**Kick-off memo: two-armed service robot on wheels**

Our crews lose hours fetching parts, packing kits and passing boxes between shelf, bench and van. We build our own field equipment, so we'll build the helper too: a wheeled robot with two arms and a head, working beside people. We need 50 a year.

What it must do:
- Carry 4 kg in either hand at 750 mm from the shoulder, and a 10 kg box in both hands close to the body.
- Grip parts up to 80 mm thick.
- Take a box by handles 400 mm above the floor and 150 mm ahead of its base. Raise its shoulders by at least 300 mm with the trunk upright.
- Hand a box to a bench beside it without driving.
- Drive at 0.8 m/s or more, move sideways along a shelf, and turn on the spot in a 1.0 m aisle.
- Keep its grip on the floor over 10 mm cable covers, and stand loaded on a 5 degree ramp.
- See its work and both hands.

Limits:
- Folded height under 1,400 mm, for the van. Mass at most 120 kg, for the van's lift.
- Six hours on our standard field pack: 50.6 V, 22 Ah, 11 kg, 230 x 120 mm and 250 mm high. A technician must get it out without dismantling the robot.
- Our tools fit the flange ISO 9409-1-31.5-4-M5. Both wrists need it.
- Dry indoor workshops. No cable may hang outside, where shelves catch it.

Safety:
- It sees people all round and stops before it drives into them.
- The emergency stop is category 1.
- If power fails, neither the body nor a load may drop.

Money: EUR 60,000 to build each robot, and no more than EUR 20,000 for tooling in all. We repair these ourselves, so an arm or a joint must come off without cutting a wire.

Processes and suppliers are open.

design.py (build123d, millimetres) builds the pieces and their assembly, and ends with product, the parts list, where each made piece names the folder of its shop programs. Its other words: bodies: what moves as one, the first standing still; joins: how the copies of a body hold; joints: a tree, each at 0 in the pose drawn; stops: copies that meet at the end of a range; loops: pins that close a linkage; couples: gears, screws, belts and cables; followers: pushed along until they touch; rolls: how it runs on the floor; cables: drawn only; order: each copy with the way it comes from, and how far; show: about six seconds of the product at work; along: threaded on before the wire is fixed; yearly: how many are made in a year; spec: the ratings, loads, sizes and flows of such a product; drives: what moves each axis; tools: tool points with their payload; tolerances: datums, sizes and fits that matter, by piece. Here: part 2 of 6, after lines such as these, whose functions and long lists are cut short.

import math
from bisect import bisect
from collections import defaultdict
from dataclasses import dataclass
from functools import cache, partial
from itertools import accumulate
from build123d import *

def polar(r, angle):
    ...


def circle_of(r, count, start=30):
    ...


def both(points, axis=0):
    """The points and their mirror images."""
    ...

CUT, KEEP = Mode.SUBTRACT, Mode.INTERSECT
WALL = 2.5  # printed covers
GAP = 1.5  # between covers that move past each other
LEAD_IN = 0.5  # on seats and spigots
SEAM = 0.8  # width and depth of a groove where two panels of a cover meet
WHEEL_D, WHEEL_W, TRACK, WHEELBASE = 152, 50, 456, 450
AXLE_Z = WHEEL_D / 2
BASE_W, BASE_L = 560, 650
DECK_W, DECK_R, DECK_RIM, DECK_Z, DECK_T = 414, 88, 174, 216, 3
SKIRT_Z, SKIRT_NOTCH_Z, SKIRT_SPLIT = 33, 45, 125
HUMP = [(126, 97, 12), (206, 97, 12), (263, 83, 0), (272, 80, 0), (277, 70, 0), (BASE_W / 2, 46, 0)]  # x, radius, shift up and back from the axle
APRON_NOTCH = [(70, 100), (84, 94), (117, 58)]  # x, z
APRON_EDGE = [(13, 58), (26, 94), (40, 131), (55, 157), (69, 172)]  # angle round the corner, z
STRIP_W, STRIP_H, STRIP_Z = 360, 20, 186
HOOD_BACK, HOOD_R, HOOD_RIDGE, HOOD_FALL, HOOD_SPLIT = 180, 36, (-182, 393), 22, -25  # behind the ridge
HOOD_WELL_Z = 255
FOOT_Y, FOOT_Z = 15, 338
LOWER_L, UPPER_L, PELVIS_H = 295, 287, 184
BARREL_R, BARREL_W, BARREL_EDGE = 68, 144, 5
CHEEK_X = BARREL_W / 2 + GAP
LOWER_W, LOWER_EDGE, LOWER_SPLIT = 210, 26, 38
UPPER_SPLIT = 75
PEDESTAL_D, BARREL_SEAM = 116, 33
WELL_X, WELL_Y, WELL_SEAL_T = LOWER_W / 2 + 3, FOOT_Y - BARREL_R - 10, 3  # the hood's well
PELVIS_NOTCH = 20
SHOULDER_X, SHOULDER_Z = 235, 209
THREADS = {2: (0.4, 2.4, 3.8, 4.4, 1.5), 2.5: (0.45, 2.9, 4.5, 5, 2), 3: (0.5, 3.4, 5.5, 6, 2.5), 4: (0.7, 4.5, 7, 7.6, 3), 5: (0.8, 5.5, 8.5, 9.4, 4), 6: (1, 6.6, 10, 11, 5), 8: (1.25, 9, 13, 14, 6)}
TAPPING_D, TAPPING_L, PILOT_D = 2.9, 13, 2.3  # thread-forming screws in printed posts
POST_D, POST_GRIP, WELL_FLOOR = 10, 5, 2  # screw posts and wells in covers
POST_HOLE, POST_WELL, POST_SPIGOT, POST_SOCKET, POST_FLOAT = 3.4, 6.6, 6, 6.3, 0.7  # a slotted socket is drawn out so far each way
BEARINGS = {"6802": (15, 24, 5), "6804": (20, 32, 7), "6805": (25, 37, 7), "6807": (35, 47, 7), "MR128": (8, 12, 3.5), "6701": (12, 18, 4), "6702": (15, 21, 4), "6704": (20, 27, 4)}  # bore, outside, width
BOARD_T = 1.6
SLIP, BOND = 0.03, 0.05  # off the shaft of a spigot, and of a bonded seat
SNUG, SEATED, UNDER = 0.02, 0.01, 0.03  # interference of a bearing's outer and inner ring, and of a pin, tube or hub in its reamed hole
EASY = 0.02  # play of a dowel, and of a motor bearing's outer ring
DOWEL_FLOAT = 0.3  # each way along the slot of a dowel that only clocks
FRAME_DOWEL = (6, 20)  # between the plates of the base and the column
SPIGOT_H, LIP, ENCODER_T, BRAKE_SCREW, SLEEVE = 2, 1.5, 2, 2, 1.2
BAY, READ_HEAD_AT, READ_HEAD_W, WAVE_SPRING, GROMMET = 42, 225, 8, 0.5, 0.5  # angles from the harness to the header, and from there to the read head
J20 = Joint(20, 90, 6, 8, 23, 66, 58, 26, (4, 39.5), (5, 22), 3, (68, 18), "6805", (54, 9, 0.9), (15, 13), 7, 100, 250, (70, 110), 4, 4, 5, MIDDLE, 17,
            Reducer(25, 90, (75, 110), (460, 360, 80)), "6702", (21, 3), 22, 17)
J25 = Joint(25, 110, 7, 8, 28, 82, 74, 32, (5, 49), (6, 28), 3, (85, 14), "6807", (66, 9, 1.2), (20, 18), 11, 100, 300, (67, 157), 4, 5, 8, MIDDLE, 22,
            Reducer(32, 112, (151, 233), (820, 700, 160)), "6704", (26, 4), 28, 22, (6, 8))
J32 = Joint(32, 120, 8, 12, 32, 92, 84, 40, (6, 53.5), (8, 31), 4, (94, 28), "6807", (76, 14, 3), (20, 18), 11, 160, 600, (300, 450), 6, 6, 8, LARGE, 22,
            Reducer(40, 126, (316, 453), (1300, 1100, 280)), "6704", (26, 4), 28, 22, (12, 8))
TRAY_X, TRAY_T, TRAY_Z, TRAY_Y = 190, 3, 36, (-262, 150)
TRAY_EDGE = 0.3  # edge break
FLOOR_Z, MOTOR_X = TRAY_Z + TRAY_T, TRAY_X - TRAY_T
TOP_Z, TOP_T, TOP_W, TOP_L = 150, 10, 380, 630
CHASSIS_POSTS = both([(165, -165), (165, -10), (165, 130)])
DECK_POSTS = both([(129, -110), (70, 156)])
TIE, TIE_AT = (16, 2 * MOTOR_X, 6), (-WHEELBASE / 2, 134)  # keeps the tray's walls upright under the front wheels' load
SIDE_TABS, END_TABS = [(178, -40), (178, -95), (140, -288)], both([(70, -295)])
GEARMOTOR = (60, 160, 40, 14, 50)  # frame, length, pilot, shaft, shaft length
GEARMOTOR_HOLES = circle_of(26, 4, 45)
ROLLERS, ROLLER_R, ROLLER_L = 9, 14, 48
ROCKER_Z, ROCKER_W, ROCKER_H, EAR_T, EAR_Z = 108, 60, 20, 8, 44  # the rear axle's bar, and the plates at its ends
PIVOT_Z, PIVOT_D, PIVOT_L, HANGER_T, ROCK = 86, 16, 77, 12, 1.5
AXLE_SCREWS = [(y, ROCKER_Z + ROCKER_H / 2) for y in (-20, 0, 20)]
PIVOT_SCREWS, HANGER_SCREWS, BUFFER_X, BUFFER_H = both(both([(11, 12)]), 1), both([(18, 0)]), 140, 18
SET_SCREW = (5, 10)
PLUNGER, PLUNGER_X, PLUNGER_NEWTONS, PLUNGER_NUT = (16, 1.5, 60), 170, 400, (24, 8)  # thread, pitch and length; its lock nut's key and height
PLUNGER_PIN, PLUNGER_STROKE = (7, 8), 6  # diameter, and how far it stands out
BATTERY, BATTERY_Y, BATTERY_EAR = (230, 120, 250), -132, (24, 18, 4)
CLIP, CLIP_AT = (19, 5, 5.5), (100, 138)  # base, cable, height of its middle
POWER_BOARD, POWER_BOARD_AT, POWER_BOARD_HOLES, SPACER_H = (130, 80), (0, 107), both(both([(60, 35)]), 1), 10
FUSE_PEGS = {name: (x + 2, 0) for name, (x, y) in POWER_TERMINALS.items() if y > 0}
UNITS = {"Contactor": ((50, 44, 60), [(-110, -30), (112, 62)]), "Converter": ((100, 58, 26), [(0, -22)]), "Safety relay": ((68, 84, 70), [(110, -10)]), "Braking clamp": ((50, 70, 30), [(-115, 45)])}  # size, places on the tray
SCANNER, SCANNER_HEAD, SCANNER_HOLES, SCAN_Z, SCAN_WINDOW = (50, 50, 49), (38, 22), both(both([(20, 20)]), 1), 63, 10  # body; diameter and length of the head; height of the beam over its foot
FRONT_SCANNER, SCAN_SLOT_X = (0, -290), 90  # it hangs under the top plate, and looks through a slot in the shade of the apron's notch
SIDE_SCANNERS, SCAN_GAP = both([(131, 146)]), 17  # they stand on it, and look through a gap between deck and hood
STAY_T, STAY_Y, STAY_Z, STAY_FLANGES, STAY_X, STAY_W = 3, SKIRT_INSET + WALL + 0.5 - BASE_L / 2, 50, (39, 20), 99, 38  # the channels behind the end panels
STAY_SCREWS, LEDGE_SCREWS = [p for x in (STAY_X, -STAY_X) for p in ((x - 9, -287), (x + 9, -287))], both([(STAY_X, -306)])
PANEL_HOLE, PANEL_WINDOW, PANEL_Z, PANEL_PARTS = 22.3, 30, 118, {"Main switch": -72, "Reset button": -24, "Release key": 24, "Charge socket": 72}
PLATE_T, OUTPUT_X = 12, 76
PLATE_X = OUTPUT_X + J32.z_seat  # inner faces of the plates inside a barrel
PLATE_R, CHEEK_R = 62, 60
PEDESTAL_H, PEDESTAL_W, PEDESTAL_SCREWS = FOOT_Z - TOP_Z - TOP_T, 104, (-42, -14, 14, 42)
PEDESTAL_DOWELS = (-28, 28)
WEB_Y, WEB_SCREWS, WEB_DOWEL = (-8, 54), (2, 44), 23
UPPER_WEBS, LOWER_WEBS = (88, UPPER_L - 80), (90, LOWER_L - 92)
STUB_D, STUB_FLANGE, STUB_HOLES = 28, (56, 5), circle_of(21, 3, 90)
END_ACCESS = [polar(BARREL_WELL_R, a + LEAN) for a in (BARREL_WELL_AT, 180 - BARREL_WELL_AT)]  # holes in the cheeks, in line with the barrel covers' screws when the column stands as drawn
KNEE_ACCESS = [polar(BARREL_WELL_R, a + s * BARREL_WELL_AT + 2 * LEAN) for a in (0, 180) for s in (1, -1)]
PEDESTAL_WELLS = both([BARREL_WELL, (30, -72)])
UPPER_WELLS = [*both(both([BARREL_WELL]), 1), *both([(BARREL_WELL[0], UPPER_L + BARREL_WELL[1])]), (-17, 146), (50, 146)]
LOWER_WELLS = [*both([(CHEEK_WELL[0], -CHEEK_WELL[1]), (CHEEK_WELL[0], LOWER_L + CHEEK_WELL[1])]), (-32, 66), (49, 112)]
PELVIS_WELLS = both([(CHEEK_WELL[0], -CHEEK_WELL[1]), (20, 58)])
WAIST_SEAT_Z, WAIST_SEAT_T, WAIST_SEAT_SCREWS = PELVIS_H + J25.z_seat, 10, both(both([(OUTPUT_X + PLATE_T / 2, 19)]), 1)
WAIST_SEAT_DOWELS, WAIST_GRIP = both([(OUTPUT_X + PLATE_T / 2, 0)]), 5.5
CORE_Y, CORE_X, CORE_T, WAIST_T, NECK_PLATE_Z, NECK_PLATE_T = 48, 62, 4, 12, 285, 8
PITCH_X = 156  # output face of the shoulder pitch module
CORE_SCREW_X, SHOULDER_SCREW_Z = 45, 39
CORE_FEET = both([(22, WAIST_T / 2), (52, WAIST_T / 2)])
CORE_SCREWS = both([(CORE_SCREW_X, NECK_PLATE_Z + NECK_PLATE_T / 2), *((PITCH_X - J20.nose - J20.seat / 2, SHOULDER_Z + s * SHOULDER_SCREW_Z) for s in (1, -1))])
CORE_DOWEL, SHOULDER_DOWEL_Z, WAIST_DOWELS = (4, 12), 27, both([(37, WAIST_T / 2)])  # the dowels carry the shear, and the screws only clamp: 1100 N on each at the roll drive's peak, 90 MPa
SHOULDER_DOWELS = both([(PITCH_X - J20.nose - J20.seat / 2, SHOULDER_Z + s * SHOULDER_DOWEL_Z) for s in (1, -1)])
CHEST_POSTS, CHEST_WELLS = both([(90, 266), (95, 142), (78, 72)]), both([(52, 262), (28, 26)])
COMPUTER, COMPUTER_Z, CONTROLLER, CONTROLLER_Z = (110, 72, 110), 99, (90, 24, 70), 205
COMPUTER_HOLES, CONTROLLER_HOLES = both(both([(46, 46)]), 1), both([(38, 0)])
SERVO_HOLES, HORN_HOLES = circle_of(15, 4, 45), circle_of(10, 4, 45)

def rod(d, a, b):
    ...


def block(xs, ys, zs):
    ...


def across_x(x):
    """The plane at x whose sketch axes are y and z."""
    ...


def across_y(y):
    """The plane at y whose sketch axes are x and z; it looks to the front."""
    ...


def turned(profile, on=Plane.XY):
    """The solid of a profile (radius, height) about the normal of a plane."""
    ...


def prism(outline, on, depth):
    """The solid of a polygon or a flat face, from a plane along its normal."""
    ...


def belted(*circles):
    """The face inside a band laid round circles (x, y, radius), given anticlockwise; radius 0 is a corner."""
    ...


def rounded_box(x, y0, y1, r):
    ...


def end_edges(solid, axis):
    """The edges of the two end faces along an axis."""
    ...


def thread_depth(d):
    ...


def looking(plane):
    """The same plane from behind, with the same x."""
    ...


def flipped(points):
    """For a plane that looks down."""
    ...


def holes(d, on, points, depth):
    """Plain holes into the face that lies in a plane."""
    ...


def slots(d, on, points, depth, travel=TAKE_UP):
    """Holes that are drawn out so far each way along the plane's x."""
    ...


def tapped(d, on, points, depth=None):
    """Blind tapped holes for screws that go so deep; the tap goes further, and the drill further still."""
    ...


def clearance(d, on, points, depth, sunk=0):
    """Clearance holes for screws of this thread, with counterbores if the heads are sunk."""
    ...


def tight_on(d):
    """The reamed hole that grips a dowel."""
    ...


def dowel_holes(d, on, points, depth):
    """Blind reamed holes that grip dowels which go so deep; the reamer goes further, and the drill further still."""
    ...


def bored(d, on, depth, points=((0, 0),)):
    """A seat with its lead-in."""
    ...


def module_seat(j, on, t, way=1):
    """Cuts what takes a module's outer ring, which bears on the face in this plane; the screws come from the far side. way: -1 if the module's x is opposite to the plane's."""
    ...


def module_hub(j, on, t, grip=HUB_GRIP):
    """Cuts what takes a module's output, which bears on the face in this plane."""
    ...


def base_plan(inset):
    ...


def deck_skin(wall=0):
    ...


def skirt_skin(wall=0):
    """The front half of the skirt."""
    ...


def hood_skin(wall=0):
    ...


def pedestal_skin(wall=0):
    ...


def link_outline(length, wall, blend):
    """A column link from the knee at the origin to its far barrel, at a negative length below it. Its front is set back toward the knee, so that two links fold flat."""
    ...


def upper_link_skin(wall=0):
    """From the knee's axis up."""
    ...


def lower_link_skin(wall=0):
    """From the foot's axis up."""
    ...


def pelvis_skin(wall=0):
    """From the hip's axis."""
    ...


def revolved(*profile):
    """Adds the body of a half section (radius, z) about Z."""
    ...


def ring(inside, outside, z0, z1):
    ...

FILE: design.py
def make_cable_tube(j):
    """Turns with the output, shields the cable from the rotor and carries the output encoder's ring, right behind its bearing."""
    r, head, bore, c, end = (j.tube[0] - EASY) / 2, (j.tube[0] + 2 + UNDER) / 2, j.tube[1] / 2, 0.3, j.z_encoder - 2 * ENCODER_T
    with BuildPart() as tube:
        revolved((bore + c, 0), (head, 0), (head, c - 4), (head - c, -4), (r, -4), (r, end + c), (r - c, end), (bore + c, end), (bore, end + c), (bore, -c))
    return tube.part


def head_notches(j):
    """Round the heads of the cup's screws, open to the rim."""
    r = THREADS[j.rear_screw][3] / 2
    return [belted((x, y, r), (2 * x, 2 * y, r)) for x, y in j.rear_holes]


def make_joint_cover(j):
    """Its open bay takes the header, the plug and the harness, which all can be reached with the cover on."""
    bay = belted((0, 0, board_hole(j) / 2 + 1), (*polar(j.d, -60), THREADS[j.rear_screw][3] / 2), (j.d, 0, j.header.size[1] / 2 + 1))
    with BuildPart() as cover:
        revolved((j.rim, j.z_cover), (j.d / 2, j.z_cover), (j.d / 2, j.z_end + 1), (j.d / 2 - 1, j.z_end), (0, j.z_end), (0, j.z_end + LIP), (j.rim, j.z_end + LIP))
        add([rod(2 * (j.d / 2 - j.seat_screws[1]) - 0.2, (*p, j.z_cover), (*p, j.z_end + 1)) for p in j.cover_holes])
        add(prism(bay, Plane.XY.offset(j.z_end), j.cover), mode=CUT)
        for angle in (60, 180):
            add(Rot(0, 0, angle) * block((j.rim - 1, j.d), (-j.rear_screw - 0.1, j.rear_screw + 0.1), (j.z_cover, j.z_board - j.rear_screw - 0.5)), mode=CUT)
        clearance(j.rear_screw, looking(Plane.XY.offset(j.z_end)), flipped(j.cover_holes), j.cover, j.rear_screw)
    return cover.part


def board_hole(j):
    return j.board_bore


def board_outline(j):
    with BuildSketch() as outline:
        Circle(j.d / 2)
        Circle(board_hole(j) / 2, mode=CUT)
        add(head_notches(j), mode=CUT)
        with Locations(*flipped(j.cover_holes)):
            Circle(j.rear_screw / 2 + 0.1, mode=CUT)
    return outline.sketch.face()


def make_driver_board(j):
    """Underside at z = 0; it faces the encoder rings."""
    with BuildPart() as board:
        add(prism(board_outline(j), Plane.XY, BOARD_T))
        holes(j.header.hole, Plane.XY.offset(BOARD_T), [p[:2] for p in j.bus_pins], BOARD_T)
    return board.part


def make_grommet(hole):
    """In a board's hole, with a lip on each side."""
    r, lip, t = hole / 2, hole / 2 + 0.4, GROMMET
    with BuildPart() as grommet:
        revolved((r - t, -t), (lip, -t), (lip, 0), (r, 0), (r, BOARD_T), (lip, BOARD_T), (r, BOARD_T + t), (r - t, BOARD_T + t))
    return grommet.part


def plug_nose(j, grow):
    """What goes into the header: a body with a key at one side."""
    depth, width, height = j.header.size
    y, z, x = width / 2 - 1 + grow, height / 2 - 0.8 + grow, (j.socket[1] - 0.6 * depth, j.socket[1])
    return [block(x, (-y, y), (j.z_plug - z, j.z_plug + z)), block(x, (y, y + 0.4), (j.z_plug - 0.5 - grow, j.z_plug + 0.5 + grow))]


def make_bus_socket(j):
    """Its mouth looks at the rim."""
    _, width, height = j.header.size
    with BuildPart() as socket:
        add(block(j.socket, (-width / 2, width / 2), (j.z_cover, j.z_cover - height)))
        add(plug_nose(j, 0.02), mode=CUT)
    return socket.part


def make_bus_plug(j):
    _, width, height = j.header.size
    with BuildPart() as plug:
        add([*plug_nose(j, 0), block((j.socket[1], j.plug_end), (0.5 - width / 2, width / 2 - 0.5), (j.z_cover - 0.3, j.z_cover - height + 0.3))])
    return plug.part


def line_nose(line, grow):
    """The plug's nose, with its key on top."""
    length, width, height = line.size
    return [block((-length / 4, 0), (0.8 - width / 2 - grow, width / 2 - 0.8 + grow), (0.8 - grow, height - 1.2 + grow)), block((-length / 4, 0), (-0.5 - grow, 0.5 + grow), (1, height - 0.7 + grow))]


def make_line_socket(line):
    """Lies along x on its self-adhesive foot; the supply comes from -x."""
    length, width, height = line.size
    with BuildPart() as socket:
        add(block((-length / 2, 0), (-width / 2, width / 2), (0, height)))
        add(line_nose(line, 0.02), mode=CUT)
    return socket.part


def make_line_plug(line):
    length, width, height = line.size
    with BuildPart() as plug:
        add([*line_nose(line, 0), block((0, length / 2), (0.3 - width / 2, width / 2 - 0.3), (0.3, height - 0.3))])
    return plug.part


def make_read_head(j):
    """Stands on the board, with a step before each encoder ring."""
    (slow, fast, back), step = j.read_head, j.z_encoder - ENCODER_T - 0.3
    with BuildPart() as head:
        add(prism([(slow, j.z_board), (back, j.z_board), (back, j.z_encoder), (fast, j.z_encoder), (fast, step), (slow, step)], across_y(READ_HEAD_W / 2), READ_HEAD_W))
    return head.part


def raceway(j, grow):
    """The crossed rollers between the reducer's output and its outer ring."""
    r, z = j.flange / 2 + grow, j.z_seat - j.ring / 4
    return [(r, z + 2 + grow), (r + 2 + grow, z), (r, z - 2 - grow)]


def make_reducer_ring(j):
    """Circular spline and outer race, with the lip seal. Its pilots centre it, so the dowel lies in a radial slot and only clocks it."""
    r, pilot, top = j.reducer.d / 2, (j.pilot - SLIP) / 2, j.z_seat + SPIGOT_H
    with BuildPart() as part:
        revolved((j.flange / 2 + 0.1, top), *raceway(j, 0.1), (j.flange / 2 + 0.1, j.z_housing + SPIGOT_H), (j.pilot / 2, j.z_housing + SPIGOT_H), (j.pilot / 2, j.z_housing),
                 (r, j.z_housing), (r, j.z_seat), (pilot, j.z_seat), (pilot, top - LEAD_IN), (pilot - LEAD_IN, top))
        clearance(j.seat_screws[0], Plane.XY.offset(j.z_seat), j.seat_holes, j.ring)
        slots(j.dowel + EASY, Plane.XY.offset(j.z_seat), [(j.seat_screws[1], 0)], j.ring, DOWEL_FLOAT)
    return part.part


def make_reducer_output(j):
    """Output flange, inner race and flexspline."""
    r, bore, spigot = j.flange / 2, j.tube[0] / 2, (j.spigot - SLIP) / 2
    floor, mouth = j.z_head + 0.5, j.z_wave
    with BuildPart() as part:
        revolved((bore + 1, SPIGOT_H), (spigot - LEAD_IN, SPIGOT_H), (spigot, SPIGOT_H - LEAD_IN), (spigot, 0), (r, 0), *raceway(j, 0), (r, mouth), (r - 1, mouth), (r - 1, floor),
                 (bore + 0.1, floor), (bore + 0.1, -4), (bore + 1, -4))
        holes(j.output_screws[0], Plane.XY, j.output_holes, thread_depth(j.output_screws[0]))
        holes(tight_on(j.dowel), Plane.XY, [(j.output_screws[1], 0)], j.output_dowel / 2)
    return part.part


def make_wave_generator(j):
    with BuildPart() as part:
        ring(j.shaft, j.flange - 2.2, j.z_wave, j.z_head - 0.5)
    return part.part


def air_gap(j):
    return round(0.66 * j.stator[0])


def make_stator(j):
    r, inner, top, end = (j.stator[0] - BOND) / 2, air_gap(j) / 2, j.z_stator, j.z_stator - j.stator[1]
    with BuildPart() as part:
        revolved((inner + 1, top), (r, top), (r, end + 2), (r - 1, end + 2), (r - 1, end), (inner + 1, end), (inner, end + 2), (inner, top - 2))
    return part.part


def make_rotor(j):
    """The magnet ring; its hub spaces the two bearings."""
    bore, hub, r, top, end = (j.shaft + BOND) / 2, j.shaft / 2 + 1.4, air_gap(j) / 2 - 0.5, j.z_stator, j.z_bearing
    with BuildPart() as part:
        revolved((bore, top), (hub, top), (hub, top - 1.5), (r, top - 1.5), (r, end + 2.5), (hub, end + 2.5), (hub, end), (bore, end))
    return part.part


def make_brake_body(j):
    r, inner, top, end = j.brake[0] / 2, j.shaft / 2 + 3, j.z_brake, j.z_brake - j.brake[1]
    with BuildPart() as part:
        revolved((inner, top), (r, top), (r, end), (inner, end), (inner, end + 1.3), (r - 4.5, end + 1.3), (r - 4.5, end + 2.7), (inner, end + 2.7))
        clearance(BRAKE_SCREW, Plane.XY.offset(top), j.brake_holes, j.brake[1])
    return part.part


def make_brake_disc(j):
    bore, hub, r, end = (j.shaft + BOND) / 2, j.shaft / 2 + 2.5, j.brake[0] / 2 - 5, j.z_brake - j.brake[1]
    with BuildPart() as part:
        revolved((bore, end + 6), (hub, end + 6), (hub, end + 2.5), (r, end + 2.5), (r, end + 1.5), (hub, end + 1.5), (hub, end), (bore, end))
    return part.part


def make_motor_encoder(j):
    with BuildPart() as part:
        ring(j.shaft + BOND, j.shaft + 8, j.z_encoder - ENCODER_T, j.z_encoder)
    return part.part


def make_output_encoder(j):
    with BuildPart() as part:
        ring(j.tube[0] + SLIP, j.code_ring, j.z_encoder - 2 * ENCODER_T, j.z_encoder - ENCODER_T - 0.3)
    return part.part


def make_bearing_ring(bore, outside, width, outer):
    """The inner or the outer ring of a ball bearing, on z = 0. The row of balls is a ridge on the inner ring, which runs in the outer one's groove."""
    grow = 0.1 * outer
    r, rim, ball = bore / 2 + 0.16 * (outside - bore) + grow, (outside if outer else bore) / 2, width / 4 + grow
    with BuildPart() as part:
        revolved((rim, 0), (r, 0), (r, width / 2 - ball), (r + ball, width / 2), (r, width / 2 + ball), (r, width), (rim, width))
    return part.part


def make_cap_screw(d, length):
    """ISO 4762."""
    _, _, head, _, key = THREADS[d]
    with BuildPart() as screw:
        revolved((0, -length), (0.38 * d, -length), (d / 2, 0.12 * d - length), (d / 2, 0), (head / 2, 0), (head / 2, 0.9 * d), (head / 2 - 0.08 * d, d), (0, d))
        with BuildSketch(Plane.XY.offset(d)):
            RegularPolygon(key / 2, 6, major_radius=False)
        extrude(amount=-0.55 * d, mode=CUT)
    return screw.part


def make_hex_bolt(d, length):
    """ISO 4017."""
    with BuildPart() as bolt:
        revolved((0, -length), (0.38 * d, -length), (d / 2, 0.12 * d - length), (d / 2, 0), (0, 0))
        with BuildSketch():
            RegularPolygon(THREADS[d][2] / 2, 6, major_radius=False)
        extrude(amount=0.7 * d)
    return bolt.part


def make_set_screw(d, length):
    """ISO 4026."""
    with BuildPart() as screw:
        revolved((0, -length), (0.38 * d, -length), (d / 2, 0.12 * d - length), (d / 2, 0), (0, 0))
        with BuildSketch():
            RegularPolygon(d / 4, 6, major_radius=False)
        extrude(amount=-0.78 * d, mode=CUT)
    return screw.part


def make_tapping_screw():
    with BuildPart() as screw:
        revolved((0, -TAPPING_L), (0.3, -TAPPING_L), (TAPPING_D / 2, 2.3 - TAPPING_L), (TAPPING_D / 2, 0), (2.75, 0), (2.75, 1.4), (1.8, 2.4), (0, 2.4))
        add([block((-1.4, 1.4), (-0.3, 0.3), (1, 3)), block((-0.3, 0.3), (-1.4, 1.4), (1, 3))], mode=CUT)
    return screw.part


# ---------------------------------------------------------------- Covers: common features


def wells(on, points, d=3, length=140):
    """Screw wells from a face of the frame out through a cover: the bosses, and the holes in them."""
    hole, head = THREADS[d][1] / 2, THREADS[d][3] / 2 + 0.3
    planes = [Plane(on.from_local_coords(p), on.x_dir, on.z_dir) for p in points]
    return ([turned([(0, 0), (head + 1.7, 0), (head + 1.7, length), (0, length)], p) for p in planes],
            [turned([(0, -1), (hole, -1), (hole, WELL_FLOOR), (head, WELL_FLOOR), (head, length), (0, length)], p) for p in planes])


def facing_back(y):
    """The plane at y that looks backward; its sketch axes are z and x."""
    return Plane((0, y, 0), (0, 0, 1), (0, 1, 0))


def facing_right(x):
    """The plane at x that looks to -x; its sketch axes are z and y."""
    return Plane((x, 0, 0), (0, 0, 1), (-1, 0, 0))


def swapped(points):
    return [p[::-1] for p in points]


def side_wells(x, points):
    return wells(across_x(x), points, length=40), wells(facing_right(-x), swapped(points), length=40)


def posts(y, points, length=130, hole=POST_HOLE):
    """Posts from wall to wall, for thread-forming screws that draw the two halves together from behind."""
    planes = [Plane((x, y, z), (0, 0, 1), (0, 1, 0)) for x, z in points]
    bore = [(0, POST_GRIP - TAPPING_L - 2), (PILOT_D / 2, POST_GRIP - TAPPING_L - 2), (PILOT_D / 2, 0), (hole / 2, 0), (hole / 2, POST_GRIP), (POST_WELL / 2, POST_GRIP), (POST_WELL / 2, length), (0, length)]
    return [rod(POST_D, (x, y - length, z), (x, y + length, z)) for x, z in points], [turned(bore, p) for p in planes]


def mouths(y, points):
    """Where a post's well leaves a steep wall it is open to the side from y on, so its rim ends blunt."""
    return [prism(belted((x, z, POST_WELL / 2), (2 * x, z, POST_WELL / 2)), across_y(y), -30) for x, z in points]


def hollowed(skin, *fixings, openings=(), wall=WALL):
    """A link's whole cover: its skin, less the room inside, with bosses left standing and openings cut."""
    with BuildPart() as room:
        add(skin(wall))
        for bosses, _ in fixings:
            add(bosses, mode=CUT)
    with BuildPart() as cover:
        add(skin())
        add(room.part, mode=CUT)
        for cut in (*openings, *(bores for _, bores in fixings)):
            add(cut, mode=CUT)
    return cover.part


def largest(part):
    """The cover itself, without the offcuts that its openings leave."""
    return max(part.solids(), key=lambda s: s.volume)


def half(whole, rear, y=0, zs=(-500, 500), pilots=(), reach=(0, ())):
    """The front or the rear part of a cover. pilots: pairs of front posts, whose spigots locate it in a slotted and a round socket of the rear one.
    reach: the y and the places of rear wells that pass the parting."""
    with BuildPart() as region:
        add(block((-400, 400), (y, 400 if rear else -400), zs))
        for slotted, (x, z) in zip(pilots[::2], pilots[1::2]):
            if rear:
                travel = (Vector(x, z) - Vector(slotted)).normalized() * POST_FLOAT
                ends = [(slotted[0] + s * travel.X, slotted[1] + s * travel.Y, POST_SOCKET / 2) for s in (1, -1)]
                add([prism(belted(*ends), across_y(y - 1), -2.7), rod(POST_SOCKET, (x, y - 1, z), (x, y + 1.7, z))], mode=CUT)
            else:
                add([rod(POST_SPIGOT, (u, y - 1, v), (u, y + 1.5, v)) for u, v in (slotted, (x, z))])
        for x, z in reach[1]:
            add(rod(POST_D + (0.2 if rear else 0.8), (x, reach[0] - 0.5, z), (x, y + 1, z)), mode=Mode.ADD if rear else CUT)
    with BuildPart() as piece:
        add(whole)
        add(region.part, mode=KEEP)
    return largest(piece.part)


def right_hand(make):
    return lambda: mirror(make(), Plane.XZ)


def folded(on, t, length, *corners):
    """Sheet bent through right angles; corners: its section, outside and inside, with their radii in thicknesses."""
    with BuildSketch() as strip:
        Polygon(*(c[:2] for c in corners), align=None)
        for x, y, *r in corners:
            if r:
                fillet(strip.vertices().sort_by_distance((x, y, 0))[0], r[0] * t)
    return prism(strip.sketch.face(), on, length)


# ---------------------------------------------------------------- Base


def unit_holes(size):
    return both([(size[0] / 2 - 8, 0)])


def shifted(points, at):
    return [(x + at[0], y + at[1]) for x, y in points]


BATTERY_HOLES = shifted(both(both([(BATTERY[0] / 2 - 20, BATTERY[1] / 2 + 11)]), 1), (0, BATTERY_Y))
HANGER_Y = PIVOT_L / 2 + 0.5 + HANGER_T / 2
HANGERS = [(0, WHEELBASE / 2 + y) for y in (HANGER_Y, -HANGER_Y)]
PEDESTAL_PINS = both([(PLATE_X + PLATE_T / 2, FOOT_Y + y) for y in PEDESTAL_DOWELS])


def gearmotor_holes(y, t):
    for on in (across_x(MOTOR_X + t), across_x(-MOTOR_X)):
        holes(GEARMOTOR[2] + 0.3, on, [(y, AXLE_Z)], t)
        clearance(5, on, shifted(GEARMOTOR_HOLES, (y, AXLE_Z)), t)


def make_chassis_tray(broken=True):
    """Its two cut ends lie open under the base, so their edges are broken."""
    x, t, floor = TRAY_X, TRAY_T, Plane.XY.offset(FLOOR_Z)
    with BuildPart() as tray:
        add(folded(across_y(TRAY_Y[1]), t, TRAY_Y[1] - TRAY_Y[0], (-x, TOP_Z), (-x, TRAY_Z, 2), (x, TRAY_Z, 2), (x, TOP_Z), (x - t, TOP_Z), (x - t, FLOOR_Z, 1), (t - x, FLOOR_Z, 1), (t - x, TOP_Z)))
        if broken:
            chamfer(end_edges(tray.part, Axis.Y), TRAY_EDGE)
        gearmotor_holes(-WHEELBASE / 2, t)
        clearance(6, floor, CHASSIS_POSTS, t)
        clearance(6, across_x(x), [TIE_AT], 2 * x)
        clearance(4, floor, [p for size, places in UNITS.values() for at in places for p in shifted(unit_holes(size), at)], t)
        clearance(3, floor, shifted(POWER_BOARD_HOLES, POWER_BOARD_AT), t)
    return tray.part

def make_top_plate():
    top = Plane.XY.offset(TOP_Z + TOP_T)
    with BuildPart() as plate:
        with BuildSketch(Plane.XY.offset(TOP_Z)):
            RectangleRounded(TOP_W, TOP_L, 70)
            with Locations((0, BATTERY_Y)):
                RectangleRounded(BATTERY[0] + 6, BATTERY[1] + 6, 5, mode=CUT)
            with Locations((0, FOOT_Y)):
                RectangleRounded(96, 50, 12, mode=CUT)  # the column's harness
            with Locations((0, 121)):
                RectangleRounded(176, 50, 12, mode=CUT)  # over the power board
        extrude(amount=TOP_T)
        pedestal = both([(PLATE_X + PLATE_T / 2, FOOT_Y + y) for y in PEDESTAL_SCREWS])
        hangers = [p for at in HANGERS for p in shifted(HANGER_SCREWS, at)]
        clearance(6, top, CHASSIS_POSTS + pedestal + hangers + both([(BUFFER_X, WHEELBASE / 2)]), TOP_T)
        holes(FRAME_DOWEL[0] + EASY, top, PEDESTAL_PINS + HANGERS, TOP_T)
        clearance(4, top, DECK_POSTS, TOP_T)
        holes(4, top, both(both(SIDE_TABS) + END_TABS, 1), TOP_T)  # tapped
        holes(6, top, BATTERY_HOLES, TOP_T)  # tapped
        holes(5, top, both(STAY_SCREWS, 1), TOP_T)  # tapped
        holes(PLUNGER[0], top, both([(PLUNGER_X, WHEELBASE / 2)]), TOP_T)  # tapped, fine pitch
        clearance(3, top, [p for at in (FRONT_SCANNER, *SIDE_SCANNERS) for p in shifted(SCANNER_HOLES, at)], TOP_T)
    return plate.part


def make_post(d, length, thread):
    with BuildPart() as post:
        revolved((0, 0), (d / 2 - 0.5, 0), (d / 2, 0.5), (d / 2, length - 0.5), (d / 2 - 0.5, length), (0, length))
        tapped(thread, Plane.XY.offset(length), [(0, 0)])
        tapped(thread, looking(Plane.XY), [(0, 0)])
    return post.part


def make_rocking_axle():
    """A length of flat bar."""
    with BuildPart() as axle:
        add(block((-MOTOR_X, MOTOR_X), (-ROCKER_W / 2, ROCKER_W / 2), (ROCKER_Z, ROCKER_Z + ROCKER_H)))
        clearance(6, Plane.XY.offset(ROCKER_Z + ROCKER_H), PIVOT_SCREWS, ROCKER_H)
        tapped(6, across_x(MOTOR_X), AXLE_SCREWS)
        tapped(6, facing_right(-MOTOR_X), swapped(AXLE_SCREWS))
    return axle.part


def make_axle_ear():
    """Carries a wheel drive at the bar's left end."""
    with BuildPart() as ear:
        add(prism(rounded_box(ROCKER_W / 2, EAR_Z, ROCKER_Z + ROCKER_H, 4), across_x(MOTOR_X), EAR_T))
        gearmotor_holes(0, EAR_T)
        clearance(6, across_x(MOTOR_X + EAR_T), AXLE_SCREWS, EAR_T)
    return ear.part


def make_pivot_block():
    """Its origin is on the pivot."""
    h = ROCKER_Z - PIVOT_Z
    with BuildPart() as pivot:
        add(prism(belted((0, 0, 19), (19, h, 0), (-19, h, 0)), across_y(PIVOT_L / 2), PIVOT_L))
        bored(PIVOT_D + 2, across_y(-PIVOT_L / 2), PIVOT_L)
        tapped(6, Plane.XY.offset(h), PIVOT_SCREWS)
    return pivot.part


def make_hanger():
    h = TOP_Z - PIVOT_Z
    with BuildPart() as hanger:
        add(prism(belted((0, 0, 18), (30, h, 0), (-30, h, 0)), across_y(HANGER_T / 2), HANGER_T))
        bored(PIVOT_D, across_y(-HANGER_T / 2), HANGER_T)
        tapped(6, Plane.XY.offset(h), HANGER_SCREWS)
        dowel_holes(FRAME_DOWEL[0], Plane.XY.offset(h), [(0, 0)], FRAME_DOWEL[1] - TOP_T)
        holes(SET_SCREW[0], Plane.XY, [(0, 0)], 20)  # tapped
    return hanger.part


def make_pin(d, length):
    """Centred on its origin, with a lead-in at each end."""
    r, z, c = d / 2, length / 2, round(0.08 * d, 1)
    with BuildPart() as pin:
        revolved((0, -z), (r - c, -z), (r, c - z), (r, z - c), (r - c, z), (0, z))
    return pin.part


def make_dowel(d, length):
    """ISO 2338."""
    with BuildPart() as dowel:
        add(Pos(0, 0, length / 2) * make_pin(d, length))
    return dowel.part


def make_sleeve(inside, outside, length):
    with BuildPart() as sleeve:
        ring(inside, outside, 0, length)
    return sleeve.part


def make_buffer():
    with BuildPart() as buffer:
        revolved((0, 0), (12.5, 0), (12.5, 4 - BUFFER_H), (4, -BUFFER_H), (0, -BUFFER_H))
        holes(6, Plane.XY, [(0, 0)], thread_depth(6))
    return buffer.part


def make_plunger():
    """Threaded from end to end; the tip of its pin is z = 0. The pin's collar runs in the room inside."""
    (d, _, length), (pin, low), r = PLUNGER, PLUNGER_PIN, PLUNGER[0] / 2
    with BuildPart() as body:
        revolved((pin / 2 + 0.05, low), (r - 1, low), (r, low + 1), (r, low + length - 1), (r - 1, low + length), (0, low + length),
                 (0, low + 7 + PLUNGER_STROKE), (5.05, low + 7 + PLUNGER_STROKE), (5.05, low + 4), (pin / 2 + 0.05, low + 4))
        with BuildSketch(Plane.XY.offset(low + length)):
            RegularPolygon(d / 4, 6, major_radius=False)
        extrude(amount=-5, mode=CUT)
    return body.part


def make_plunger_pin():
    r, low = PLUNGER_PIN[0] / 2, PLUNGER_PIN[1]
    with BuildPart() as pin:
        revolved((0, 0), (r - 1, 0), (r, 1), (r, low + 4), (5, low + 4), (5, low + 7), (0, low + 7))
    return pin.part


def make_lock_nut():
    """ISO 8675."""
    (key, height), r = PLUNGER_NUT, PLUNGER[0] / 2
    with BuildPart() as nut:
        with BuildSketch():
            RegularPolygon(key / 2, 6, major_radius=False)
        extrude(amount=height)
        add(turned([(r, 0), (key / 2 - 0.5, 0), (key / 2 + 3, 2), (key / 2 + 3, height - 2), (key / 2 - 0.5, height), (r, height)]), mode=KEEP)
    return nut.part


def make_gearmotor():
    """Its flange is z = 0; motor, brake and driver lie behind the gearbox."""
    frame, length, pilot, shaft, _ = GEARMOTOR
    with BuildPart() as motor:
        add(rod(frame, (0, 0, 0), (0, 0, -55)))
        add(prism(rounded_box(frame / 2, -frame / 2, frame / 2, 8), Plane.XY.offset(-length), length - 55))
        add(rod(pilot, (0, 0, 0), (0, 0, 3)))
        holes(shaft + 0.1, Plane.XY.offset(3), [(0, 0)], 33)
        holes(5, Plane.XY, GEARMOTOR_HOLES, thread_depth(5))
    return motor.part


def wheel_key(grow=0):
    """DIN 6885 key 5 x 5."""
    return block((0, GEARMOTOR[3] / 2 + 2 + grow), (-2.5 - grow / 4, 2.5 + grow / 4), (20 - 20 * bool(grow), GEARMOTOR[4] - 2 + grow))


def make_gearmotor_shaft():
    with BuildPart() as shaft:
        add([rod(GEARMOTOR[3], (0, 0, -29.9), (0, 0, GEARMOTOR[4])), wheel_key()])
        holes(5, Plane.XY.offset(GEARMOTOR[4]), [(0, 0)], thread_depth(5))
    return shaft.part


def roller_places(hand):
    return [Rot(0, 0, 360 * k / ROLLERS) * Pos(AXLE_Z - ROLLER_R, 0, 0) * Rot(45 * hand, 0, 0) for k in range(ROLLERS)]


def make_roller():
    end = AXLE_Z - math.hypot(AXLE_Z - ROLLER_R, ROLLER_L / 2 / math.sqrt(2))
    with BuildPart() as roller:
        with BuildSketch(Plane.XZ):
            with BuildLine():
                Polyline((end, ROLLER_L / 2), (3, ROLLER_L / 2), (3, -ROLLER_L / 2), (end, -ROLLER_L / 2))
                ThreePointArc((end, -ROLLER_L / 2), (ROLLER_R, 0), (end, ROLLER_L / 2))
            make_face()
        revolve(axis=Axis.Z)
    return roller.part


def make_wheel_hub(hand):
    """Centred on the wheel; a lug at each end of each roller's axle."""
    w, end = WHEEL_W / 2, GEARMOTOR[4] - (TRACK / 2 - MOTOR_X)
    lug = Part() + [rod(6, (0, 0, -ROLLER_L / 2 - 1), (0, 0, ROLLER_L / 2 + 1)), *(block((-24, 6), (-5, 5), (s * (ROLLER_L / 2 + 0.3), s * (ROLLER_L / 2 + 3.3))) for s in (1, -1))]
    with BuildPart() as hub:
        revolved((GEARMOTOR[3] / 2, -w), (46, -w), (46, w), (38, w), (36, end + 4), (2.75, end + 4), (2.75, end), (GEARMOTOR[3] / 2, end))
        add([place * lug for place in roller_places(hand)])
        add(Pos(0, 0, end - GEARMOTOR[4]) * wheel_key(0.2), mode=CUT)
    return hub.part


def make_unit(size, thread, points):
    """A cased unit that stands on z = 0 and is screwed on from below."""
    with BuildPart() as unit:
        Box(*size, align=(Align.CENTER, Align.CENTER, Align.MIN))
        fillet(unit.edges().filter_by(Axis.Z), 4)
        holes(thread, looking(Plane.XY), points, thread_depth(thread))
    return unit.part


def make_battery():
    """It hangs by four ears in the top plate, and lifts out once the front hood is off."""
    (w, d, h), (ear_w, ear_l, ear_t), top = BATTERY, BATTERY_EAR, TOP_Z + TOP_T
    with BuildPart() as battery:
        add(prism(rounded_box(w / 2, BATTERY_Y - d / 2, BATTERY_Y + d / 2, 4), Plane.XY.offset(FLOOR_Z + 1), h))
        add([block((x - ear_w / 2, x + ear_w / 2), (BATTERY_Y - d / 2 - ear_l, BATTERY_Y + d / 2 + ear_l), (top, top + ear_t)) for x, _ in BATTERY_HOLES[::2]])
        clearance(6, Plane.XY.offset(top + ear_t), BATTERY_HOLES, ear_t)
    return battery.part


def make_cable_clip():
    w, d, z = CLIP
    with BuildPart() as clip:
        add([block((-w / 2, w / 2), (-w / 2, w / 2), (0, 2)), rod(d + 3, (0, -4, z), (0, 4, z))])
        holes(d, across_y(-4), [(0, z)], 8)
    return clip.part


def make_power_board():
    with BuildPart() as board:
        with BuildSketch():
            RectangleRounded(*POWER_BOARD, 3)
            with Locations(*POWER_BOARD_HOLES):
                Circle(1.6, mode=CUT)
            with Locations(*FUSE_PEGS.values()):
                Circle(1.2, mode=CUT)
        extrude(amount=BOARD_T)
    return board.part


def make_scanner():
    """Stands on z = 0; the window is a tapered band round its head, set back a little."""
    (d, length), top, low = SCANNER_HEAD, SCANNER[2], SCAN_Z - SCAN_WINDOW / 2
    with BuildPart() as scanner:
        add(make_unit(SCANNER, 3, SCANNER_HOLES))
        revolved((0, top), (d / 2, top), (d / 2, low), (d / 2 - 1, low), (d / 2 - 2, low + SCAN_WINDOW), (d / 2 - 4, top + length), (0, top + length))
    return scanner.part


def make_stay(service):
    """A channel that hangs under the top plate and takes an end panel's lower edge. Two narrow ones stand beside the front scanner; the wide one at the rear is the service plate, which carries the switches and the socket."""
    t, y, (top, low), half_width, middle = STAY_T, STAY_Y, STAY_FLANGES, STAY_W / 2 + STAY_X * service, STAY_X * (not service)
    above, below = ([(x - middle, v) for x, v in points if service or x > 0] for points in (STAY_SCREWS, LEDGE_SCREWS))
    with BuildPart() as stay:
        add(folded(across_x(-half_width), t, 2 * half_width, (y + top, TOP_Z), (y, TOP_Z, 2), (y, STAY_Z, 2), (y + low, STAY_Z), (y + low, STAY_Z + t), (y + t, STAY_Z + t, 1), (y + t, TOP_Z - t, 1), (y + top, TOP_Z - t)))
        clearance(5, Plane.XY.offset(TOP_Z), above, t)
        holes(3, Plane.XY.offset(STAY_Z + t), below, t)  # tapped
        if service:
            holes(PANEL_HOLE, across_y(y), [(x, PANEL_Z) for x in PANEL_PARTS.values()], t)
    return stay.part


def make_panel_part(head, height, mushroom=False):
    """For a 22 mm panel hole, whose face is z = 0."""
    cap = [(14, 0), (14, 8), (10, 8), (10, 14), (head / 2, 14), (head / 2, height - 6), (head / 2 - 7, height)] if mushroom else [(head / 2, 0), (head / 2, height - 1), (head / 2 - 1, height), (9, height), (9, height - 1), (8, height - 1), (8, height)]
    with BuildPart() as part:
        revolved((0, -30), (10, -30), (10, -12), (11, -12), (11, 0), *cap, (0, height))
    return part.part


def make_panel_nut():
    with BuildPart() as nut:
        with BuildSketch():
            RegularPolygon(13, 6, major_radius=False)
            Circle(11, mode=CUT)
        extrude(amount=-4)
    return nut.part


@cache
def skirt():
    """The front half, open above and below."""
    z = TOP_Z + TOP_T
    tabs = [block((x - 9, 260), (y - 9, y + 9), (z, z + 3)) for x, y in SIDE_TABS[:2]] + [block((x - 9, x + 9), (y + 9, -340), (z, z + 3)) for x, y in (SIDE_TABS[2], *END_TABS)]
    bores = [rod(THREADS[4][1], (x, y, z - 1), (x, y, z + 4)) for x, y in SIDE_TABS + END_TABS]
    x = STAY_X + STAY_W / 2
    ledge = [block((-x, x), (STAY_Y + STAY_FLANGES[1], -340), (STAY_Z - 3, STAY_Z))], [rod(THREADS[3][1], (*p, STAY_Z - 4), (*p, STAY_Z + 1)) for p in LEDGE_SCREWS]
    return hollowed(skirt_skin, (tabs, bores), ledge, openings=[prism(base_plan(-0.5), Plane.XY.offset(DECK_RIM - 0.5), 40)])


def skirt_notch():
    x = SKIRT_SPLIT - 2
    return prism([(-x, SKIRT_Z - 1), (x, SKIRT_Z - 1), (x - 22, SKIRT_NOTCH_Z), (22 - x, SKIRT_NOTCH_Z)], across_y(-300), 40)


def make_mudguard():
    (x, r, _), g = HUMP[3], SEAM / 2
    with BuildPart() as guard:
        add(skirt())
        add(turned([(r - SEAM, x - g), (r + SEAM, x - g), (r + SEAM, x + g), (r - SEAM, x + g)], Plane((0, -WHEELBASE / 2, AXLE_Z), z_dir=(1, 0, 0))), mode=CUT)  # the seam round the wheel's cap
        add(block((SKIRT_SPLIT + 0.2, 300), (-400, -0.2), (0, 300)), mode=KEEP)
    return largest(guard.part)


def make_end_panel(front):
    with BuildPart() as panel:
        add(skirt())
        add(block((-SKIRT_SPLIT + 0.2, SKIRT_SPLIT - 0.2), (-400, 0), (0, 300)), mode=KEEP)
        if front:
            add(skirt_notch(), mode=CUT)
            with BuildSketch(across_y(STAY_Y)), Locations((0, TOP_Z - SCAN_Z)):
                SlotOverall(2 * SCAN_SLOT_X, SCAN_WINDOW)
            extrude(amount=2 * WALL, mode=CUT)
        else:
            holes(PANEL_WINDOW, across_y(-BASE_L / 2), [(x, PANEL_Z) for x in PANEL_PARTS.values()], 10)
    return largest(panel.part)


STRIP_LEAD = (0, STRIP_Z)


def deck_openings():
    """One lets the battery out, and a hand in to the fuses; two pass the scanners' heads."""
    battery = rounded_box(120, BATTERY_Y - BATTERY[1] / 2 - BATTERY_EAR[1] - 4, -30, 8)
    return [waisted(battery, rounded_box(WELL_X - 0.5, BATTERY_Y, 140, 24), radius=4), *(disc(*at, SCANNER_HEAD[0] / 2 + 1.5) for at in SIDE_SCANNERS)]


def make_deck():
    openings = [prism(outline, Plane.XY.offset(DECK_Z - 9), 20) for outline in deck_openings()]
    with BuildPart() as deck:
        add(deck_skin())
        add([deck_skin(DECK_T), *openings], mode=CUT)
        clearance(4, Plane.XY.offset(DECK_Z), DECK_POSTS, DECK_T)
        holes(6.6, across_y(-BASE_L / 2), [STRIP_LEAD], 8)
    return deck.part


def make_apron():
    """A sheet bent round the two front corners; it meets the deck's rim under the light strip."""
    x, y, low = DECK_W / 2 - DECK_R, DECK_R - BASE_L / 2, APRON_EDGE[0][1]

    def radial(angle, z):
        (u0, v0), (u1, v1) = (polar(r, angle - 90) for r in (DECK_R - 8, DECK_R + 5))
        return Wire.make_polygon([(x + u0, y + v0, 40), (x + u1, y + v1, 40), (x + u1, y + v1, z), (x + u0, y + v0, z)])

    sweep = Solid.make_loft([radial(*row) for row in APRON_EDGE])
    end = prism([(x, y), *((x + u, y + v) for u, v in (polar(200, APRON_EDGE[-1][0] - 90.5), polar(200, 10)))], Plane.XY, 300)
    with BuildPart() as apron:
        add(prism(base_plan(0), Plane.XY.offset(low), DECK_RIM - 0.2 - low))
        add([prism(base_plan(DECK_T), Plane.XY, 300), block((-300, 300), (y, 400), (0, 300))], mode=CUT)
        add(prism([*APRON_NOTCH[::-1], *((-u, z) for u, z in APRON_NOTCH), (-APRON_NOTCH[-1][0], 40), (APRON_NOTCH[-1][0], 40)], across_y(-300), 40), mode=CUT)
        for cut in (sweep, end):
            add([cut, cut.mirror(Plane.YZ)], mode=CUT)
    return apron.part


def make_light_strip():
    with BuildPart() as strip:
        with BuildSketch(across_y(-240)):
            with Locations((0, STRIP_Z)):
                SlotOverall(STRIP_W, STRIP_H)
        extrude(amount=100)
        add(Pos(0, -2.5, 0) * deck_skin(), mode=KEEP)
        add(deck_skin(), mode=CUT)
    return strip.part


@cache
def hood():
    x, y = BARREL_W / 2 + 2, WELL_Y
    openings = [block((-x, x), (y + 0.5, FOOT_Y + PEDESTAL_D / 2 + 2), (DECK_Z + 9, 300)), block((0.5 - WELL_X, WELL_X - 0.5), (y + 0.5, HOOD_SPLIT + 1), (DECK_Z + 9, 300))]
    return hollowed(hood_skin, wells(Plane.XY.offset(DECK_Z), DECK_POSTS, 4, 200), openings=openings)


def make_well_seal():
    """The left half of a mat round the pedestal; it closes the hood's well, which drains to the back."""
    x, y = BARREL_W / 2, PEDESTAL_D / 2
    with BuildPart() as seal:
        add(block((0, WELL_X), (WELL_Y, FOOT_Y + y + 16), (0, WELL_SEAL_T)))
        add(block((0, x), (FOOT_Y - y, FOOT_Y + y), (0, WELL_SEAL_T)), mode=CUT)
    return seal.part


def make_hood(rear):
    return half(hood(), rear, HOOD_SPLIT)


# ---------------------------------------------------------------- Column


def column_axis(x, z=0, way=1):
    """A module's frame on a column axis; its socket looks up the link, or down."""
    return Plane((x, 0, z), (0, 0, way), (1, 0, 0))


def far_seat(z):
    """The ball bearing opposite a module, against a lip."""
    _, outside, width = BEARINGS["6805"]
    bored(outside - SNUG, looking(column_axis(-PLATE_X - PLATE_T, z)), width)
    holes(outside - 3, column_axis(-PLATE_X, z), [(0, 0)], PLATE_T)


def stub_seat(z):
    on = looking(column_axis(-OUTPUT_X - PLATE_T, z))
    bored(STUB_D, on, PLATE_T)
    holes(5, across_x(-OUTPUT_X), shifted(STUB_HOLES, (0, z)), PLATE_T)  # tapped


def side_plate(outline, x, driven, axes, wells_at, webs=(), access=()):
    """A plate of a column link, at x or at -x. Inside a barrel it takes a module or a bearing; as a cheek, the module's output or a stub axle."""
    low = x if driven else -x - PLATE_T
    add(prism(outline, across_x(low), PLATE_T))
    for z, way in axes:
        if x == PLATE_X:
            module_seat(J32, looking(column_axis(x, z)), PLATE_T, way) if driven else far_seat(z)
        else:
            module_hub(J32, looking(column_axis(x, z)), PLATE_T, PLATE_T) if driven else stub_seat(z)
    holes(3, across_x(low + PLATE_T), wells_at, PLATE_T)  # tapped
    if access:
        clearance(6, across_x(low + PLATE_T), access, PLATE_T)
    screws = [(y, z) for y in WEB_SCREWS for z in webs]
    if screws:
        holes(FRAME_DOWEL[0] + EASY, across_x(low + PLATE_T), [(WEB_DOWEL, z) for z in webs], PLATE_T)
        clearance(6, across_x(x + PLATE_T) if driven else facing_right(low), screws if driven else swapped(screws), PLATE_T, 6.2)


def waisted(*faces, radius=10):
    """Faces joined into one outline, with a radius for the cutter in every inside corner."""
    with BuildSketch() as outline:
        add(faces)
        face = outline.face()
        hollow = [v for v in face.vertices() if sum(face.is_inside(Vector(v) + Vector(polar(0.2, a + 4))) for a in range(0, 360, 8)) > 23]
        if hollow:
            fillet(hollow, radius)
    return outline.sketch.face()


def disc(x, y, r):
    return Face(Wire.make_circle(r, Plane((x, y, 0))))


def polygon(*corners):
    return Face(Wire.make_polygon(corners))


def make_pedestal_plate(driven):
    y, x = PEDESTAL_W / 2, (PLATE_X + PLATE_T / 2) * (1 if driven else -1)
    with BuildPart() as plate:
        side_plate(waisted(disc(0, 0, PLATE_R), polygon((-y, -PEDESTAL_H), (y, -PEDESTAL_H), (y, 0), (-y, 0))), PLATE_X, driven, [(0, -1)], PEDESTAL_WELLS)
        add(prism(Pos(0, -122) * rounded_box(28, -28, 28, 12), across_x(x - 10), 20), mode=CUT)
        tapped(6, looking(Plane.XY.offset(-PEDESTAL_H)), [(x, v) for v in PEDESTAL_SCREWS])
        dowel_holes(FRAME_DOWEL[0], looking(Plane.XY.offset(-PEDESTAL_H)), [(x, v) for v in PEDESTAL_DOWELS], FRAME_DOWEL[1] - TOP_T)
    return plate.part


def make_upper_plate(driven):
    with BuildPart() as plate:
        side_plate(link_outline(UPPER_L, BARREL_R - PLATE_R, 4), PLATE_X, driven, [(0, 1), (UPPER_L, -1)], UPPER_WELLS, UPPER_WEBS)
        if driven:  # the other plate carries the connector here
            add(prism(belted((18, UPPER_WEBS[0] + 34, 18), (15, UPPER_WEBS[1] - 38, 22)), across_x(-90), 180), mode=CUT)
    return plate.part


def make_lower_plate(driven):
    with BuildPart() as plate:
        side_plate(Pos(0, LOWER_L) * link_outline(-LOWER_L, BARREL_R - CHEEK_R, 6), OUTPUT_X, driven, [(0, 1), (LOWER_L, 1)], LOWER_WELLS, LOWER_WEBS, END_ACCESS + shifted(KNEE_ACCESS, (0, LOWER_L)))
        if not driven:  # the other plate carries the connector here
            add(prism(belted((10, LOWER_WEBS[0] + 38, 22), (20, LOWER_WEBS[1] - 30, 15)), across_x(-90), 180), mode=CUT)
    return plate.part


def make_pelvis_cheek(driven):
    x, top = (OUTPUT_X + PLATE_T / 2) * (1 if driven else -1), WAIST_SEAT_Z
    with BuildPart() as cheek:
        outline = waisted(belted((0, 0, CHEEK_R - 1), (0, 100, 20)), polygon((-20, 95), (20, 95), (20, 135), (29, top), (-29, top), (-20, 135)), radius=20)
        side_plate(outline, OUTPUT_X, driven, [(0, 1)], PELVIS_WELLS, access=END_ACCESS)
        tapped(6, Plane.XY.offset(top), [p for p in WAIST_SEAT_SCREWS if p[0] == x])
        dowel_holes(FRAME_DOWEL[0], Plane.XY.offset(top), [(x, 0)], FRAME_DOWEL[1] - WAIST_SEAT_T)
        if driven:
            add(prism(belted((0, 82, 7), (0, 100, 7)), across_x(x - 10), 20), mode=CUT)  # the harness turns inward here
    return cheek.part


def make_web(x):
    with BuildPart() as web:
        with BuildSketch(Plane.XY.offset(-PLATE_T / 2)):
            with Locations((0, sum(WEB_Y) / 2)):
                Rectangle(2 * x, WEB_Y[1] - WEB_Y[0])
                RectangleRounded(2 * x - 28, 26, 10, mode=CUT)
        extrude(amount=PLATE_T)
        tapped(6, across_x(x), [(y, 0) for y in WEB_SCREWS])
        tapped(6, facing_right(-x), [(0, y) for y in WEB_SCREWS])
        dowel_holes(FRAME_DOWEL[0], across_x(x), [(WEB_DOWEL, 0)], FRAME_DOWEL[1] - PLATE_T)
        dowel_holes(FRAME_DOWEL[0], facing_right(-x), [(0, WEB_DOWEL)], FRAME_DOWEL[1] - PLATE_T)
    return web.part


def make_stub_axle():
    """Its flange bears on z = 0, and its journal points down."""
    (flange, t), r, journal, shoulder, c = STUB_FLANGE, (STUB_D - SLIP) / 2, BEARINGS["6805"][0] / 2 - 0.01, PLATE_X - OUTPUT_X, LEAD_IN
    with BuildPart() as stub:
        revolved((8, t), (flange / 2 - c, t), (flange / 2, t - c), (flange / 2, 0), (r, 0), (r, shoulder + c), (r - c, shoulder), (journal, shoulder), (journal, shoulder - 8 + c), (journal - c, shoulder - 8), (8, shoulder - 8))
        clearance(5, Plane.XY.offset(t), circle_of(21, 3, 0), t)
    return stub.part


def make_waist_seat():
    x, on = OUTPUT_X + PLATE_T, Plane.XY.offset(WAIST_SEAT_Z)
    with BuildPart() as seat:
        add(prism(belted((x - 3, -26, 3), (x - 3, 26, 3), (0, 0, J25.d / 2 + 4), (3 - x, 26, 3), (3 - x, -26, 3), (0, 0, J25.d / 2 + 4)), on, WAIST_SEAT_T))
        module_seat(J25, looking(on), WAIST_SEAT_T)
        holes(FRAME_DOWEL[0] + EASY, on.offset(WAIST_SEAT_T), WAIST_SEAT_DOWELS, WAIST_SEAT_T)
        clearance(6, on.offset(WAIST_SEAT_T), WAIST_SEAT_SCREWS, WAIST_SEAT_T, 6.2)
    return seat.part


def axle_holes(*heights):
    return [rod(d, (0, 0, z), (x, 0, z)) for z in heights for d, x in ((J32.flange + 4, 90), (STUB_D + 4, -90))]


def between_cheeks(*corners):
    return prism(list(corners), across_x(-CHEEK_X), 2 * CHEEK_X)


@cache
def pedestal_cover():
    return hollowed(pedestal_skin, *side_wells(PLATE_X + PLATE_T, PEDESTAL_WELLS), openings=axle_holes(0))


def make_pedestal_cover(rear):
    """The front half has a seam across its barrel, and a ledge under the well's seal, whose lip overhangs it and gives way to the battery's ears."""
    floor, x = HOOD_WELL_Z - FOOT_Z, WELL_X - 1.5
    with BuildPart() as shell:
        add(half(pedestal_cover(), rear))
        if not rear:
            add(block((-x, x), (-BARREL_R, HOOD_SPLIT - 0.5 - FOOT_Y), (floor - WALL, floor)) - pedestal_skin(1))
            add(Rot(-BARREL_SEAM, 0, 0) * block((-x, x), (-99, SEAM - BARREL_R), (-SEAM / 2, SEAM / 2)), mode=CUT)
    return shell.part


@cache
def upper_link_cover():
    return hollowed(upper_link_skin, *side_wells(PLATE_X + PLATE_T, UPPER_WELLS), openings=axle_holes(0, UPPER_L))


def make_knee_cover(rear):
    return half(upper_link_cover(), rear, zs=(-500, UPPER_SPLIT - 0.3))


def make_upper_link_cover(rear):
    return half(upper_link_cover(), rear, zs=(UPPER_SPLIT, 500))


@cache
def lower_link_cover():
    foot = between_cheeks((-99, -99), (99, -99), (99, 57), (0, 57), (0, 48), (-99, 48))
    knee = between_cheeks(*shifted([(-99, 99), (-99, -75), (30, -75), (30, -26), (99, -26), (99, 99)], (0, LOWER_L)))
    return hollowed(lower_link_skin, *side_wells(OUTPUT_X + PLATE_T, LOWER_WELLS), openings=[foot, knee])


def make_lower_link_cover(rear):
    return half(lower_link_cover(), rear, zs=(LOWER_SPLIT, 500))


def make_foot_cap():
    with BuildPart() as cap:
        add(lower_link_cover())
        add(block((0, 200), (-99, 99), (-99, LOWER_SPLIT - 0.3)), mode=KEEP)
    return largest(cap.part)


@cache
def pelvis_cover():
    notch = between_cheeks((-99, -99), (99, -99), (99, 88), (10, 88), (10, PELVIS_NOTCH), (-99, PELVIS_NOTCH))
    return hollowed(pelvis_skin, *side_wells(OUTPUT_X + PLATE_T, PELVIS_WELLS), openings=[notch, rod(2 * (BARREL_R + GAP), (-CHEEK_X, 0, 0), (CHEEK_X, 0, 0))])


def make_pelvis_cover(rear):
    return half(pelvis_cover(), rear)


# ---------------------------------------------------------------- Chest


def edge_threads(points):
    """For the screws of the two chest plates, at (x, z)."""
    tapped(4, across_y(-CORE_Y), points)
    tapped(4, facing_back(CORE_Y), swapped(points))


def edge_dowels(points):
    """For the dowels that locate both chest plates."""
    dowel_holes(CORE_DOWEL[0], across_y(-CORE_Y), points, CORE_DOWEL[1] - CORE_T)
    dowel_holes(CORE_DOWEL[0], facing_back(CORE_Y), swapped(points), CORE_DOWEL[1] - CORE_T)


def make_waist_plate():
    with BuildPart() as plate:
        add(prism(rounded_box(CORE_X, -CORE_Y, CORE_Y, 6), Plane.XY, WAIST_T))
        module_hub(J25, looking(Plane.XY), WAIST_T, WAIST_GRIP)
        edge_threads(CORE_FEET)
        edge_dowels(WAIST_DOWELS)
    return plate.part


def make_neck_plate():
    top = Plane.XY.offset(NECK_PLATE_T)
    with BuildPart() as plate:
        add(prism(rounded_box(CORE_X, -CORE_Y, CORE_Y, 6), Plane.XY, NECK_PLATE_T))
        holes(12.5, top, [(0, 0), (27, 0)], NECK_PLATE_T)
        clearance(3, top, SERVO_HOLES, NECK_PLATE_T)
        edge_threads(both([(CORE_SCREW_X, NECK_PLATE_T / 2)]))
    return plate.part

def make_shoulder_plate():
    """In the frame of its module, whose x points down."""
    on, z = Plane.XY.offset(J20.z_seat), J20.z_seat + J20.seat / 2
    with BuildPart() as plate:
        add(prism(rounded_box(CORE_Y + 1, -CORE_Y, CORE_Y, 4), on, J20.seat))
        module_seat(J20, looking(on), J20.seat)
        edge_threads(both([(SHOULDER_SCREW_Z, z)]))
        edge_dowels(both([(SHOULDER_DOWEL_Z, z)]))
    return plate.part


def make_chest_plate():
    """Front and rear are alike; y = 0 is its middle."""
    x, top, face = PITCH_X - J20.nose + 1.4, NECK_PLATE_Z + NECK_PLATE_T + 2, across_y(-CORE_T / 2)
    side = [(CORE_X + 4, 0), (x, SHOULDER_Z - 56), (x, SHOULDER_Z + CORE_Y + 1), (CORE_X + 4, top)]
    with BuildPart() as plate:
        with BuildSketch(across_y(CORE_T / 2)) as outline:
            Polygon(*side, *((-u, z) for u, z in side[::-1]), align=None)
            fillet(outline.vertices(), 6)
            with Locations((0, COMPUTER_Z)):
                RectangleRounded(76, 76, 8, mode=CUT)  # the computer's fan and ports
            with Locations(*both([(98, SHOULDER_Z)])), GridLocations(0, 22, 1, 3):
                SlotOverall(64, 12, mode=CUT)
            with Locations((0, 258)):
                SlotOverall(60, 20, mode=CUT)
            with Locations(*CHEST_POSTS):
                Circle(POST_D / 2 + 2, mode=CUT)
        extrude(amount=CORE_T)
        clearance(4, face, CORE_FEET + CORE_SCREWS + shifted(COMPUTER_HOLES, (0, COMPUTER_Z)) + shifted(CONTROLLER_HOLES, (0, CONTROLLER_Z)), CORE_T)
        holes(3, face, CHEST_WELLS, CORE_T)  # tapped
        holes(CORE_DOWEL[0] + EASY, face, SHOULDER_DOWELS + WAIST_DOWELS, CORE_T)
    return plate.part


def make_computer():
    """On z = 0, with a finned cooler and its fan above."""
    w, h, d = COMPUTER
    with BuildPart() as computer:
        add(make_unit((w, d, h), 4, COMPUTER_HOLES))
        with Locations((0, 0, h)):
            with GridLocations(9, 0, 11, 1):
                Box(4, d, 50, mode=CUT)
            Cylinder(36, 24, mode=CUT)
    return computer.part
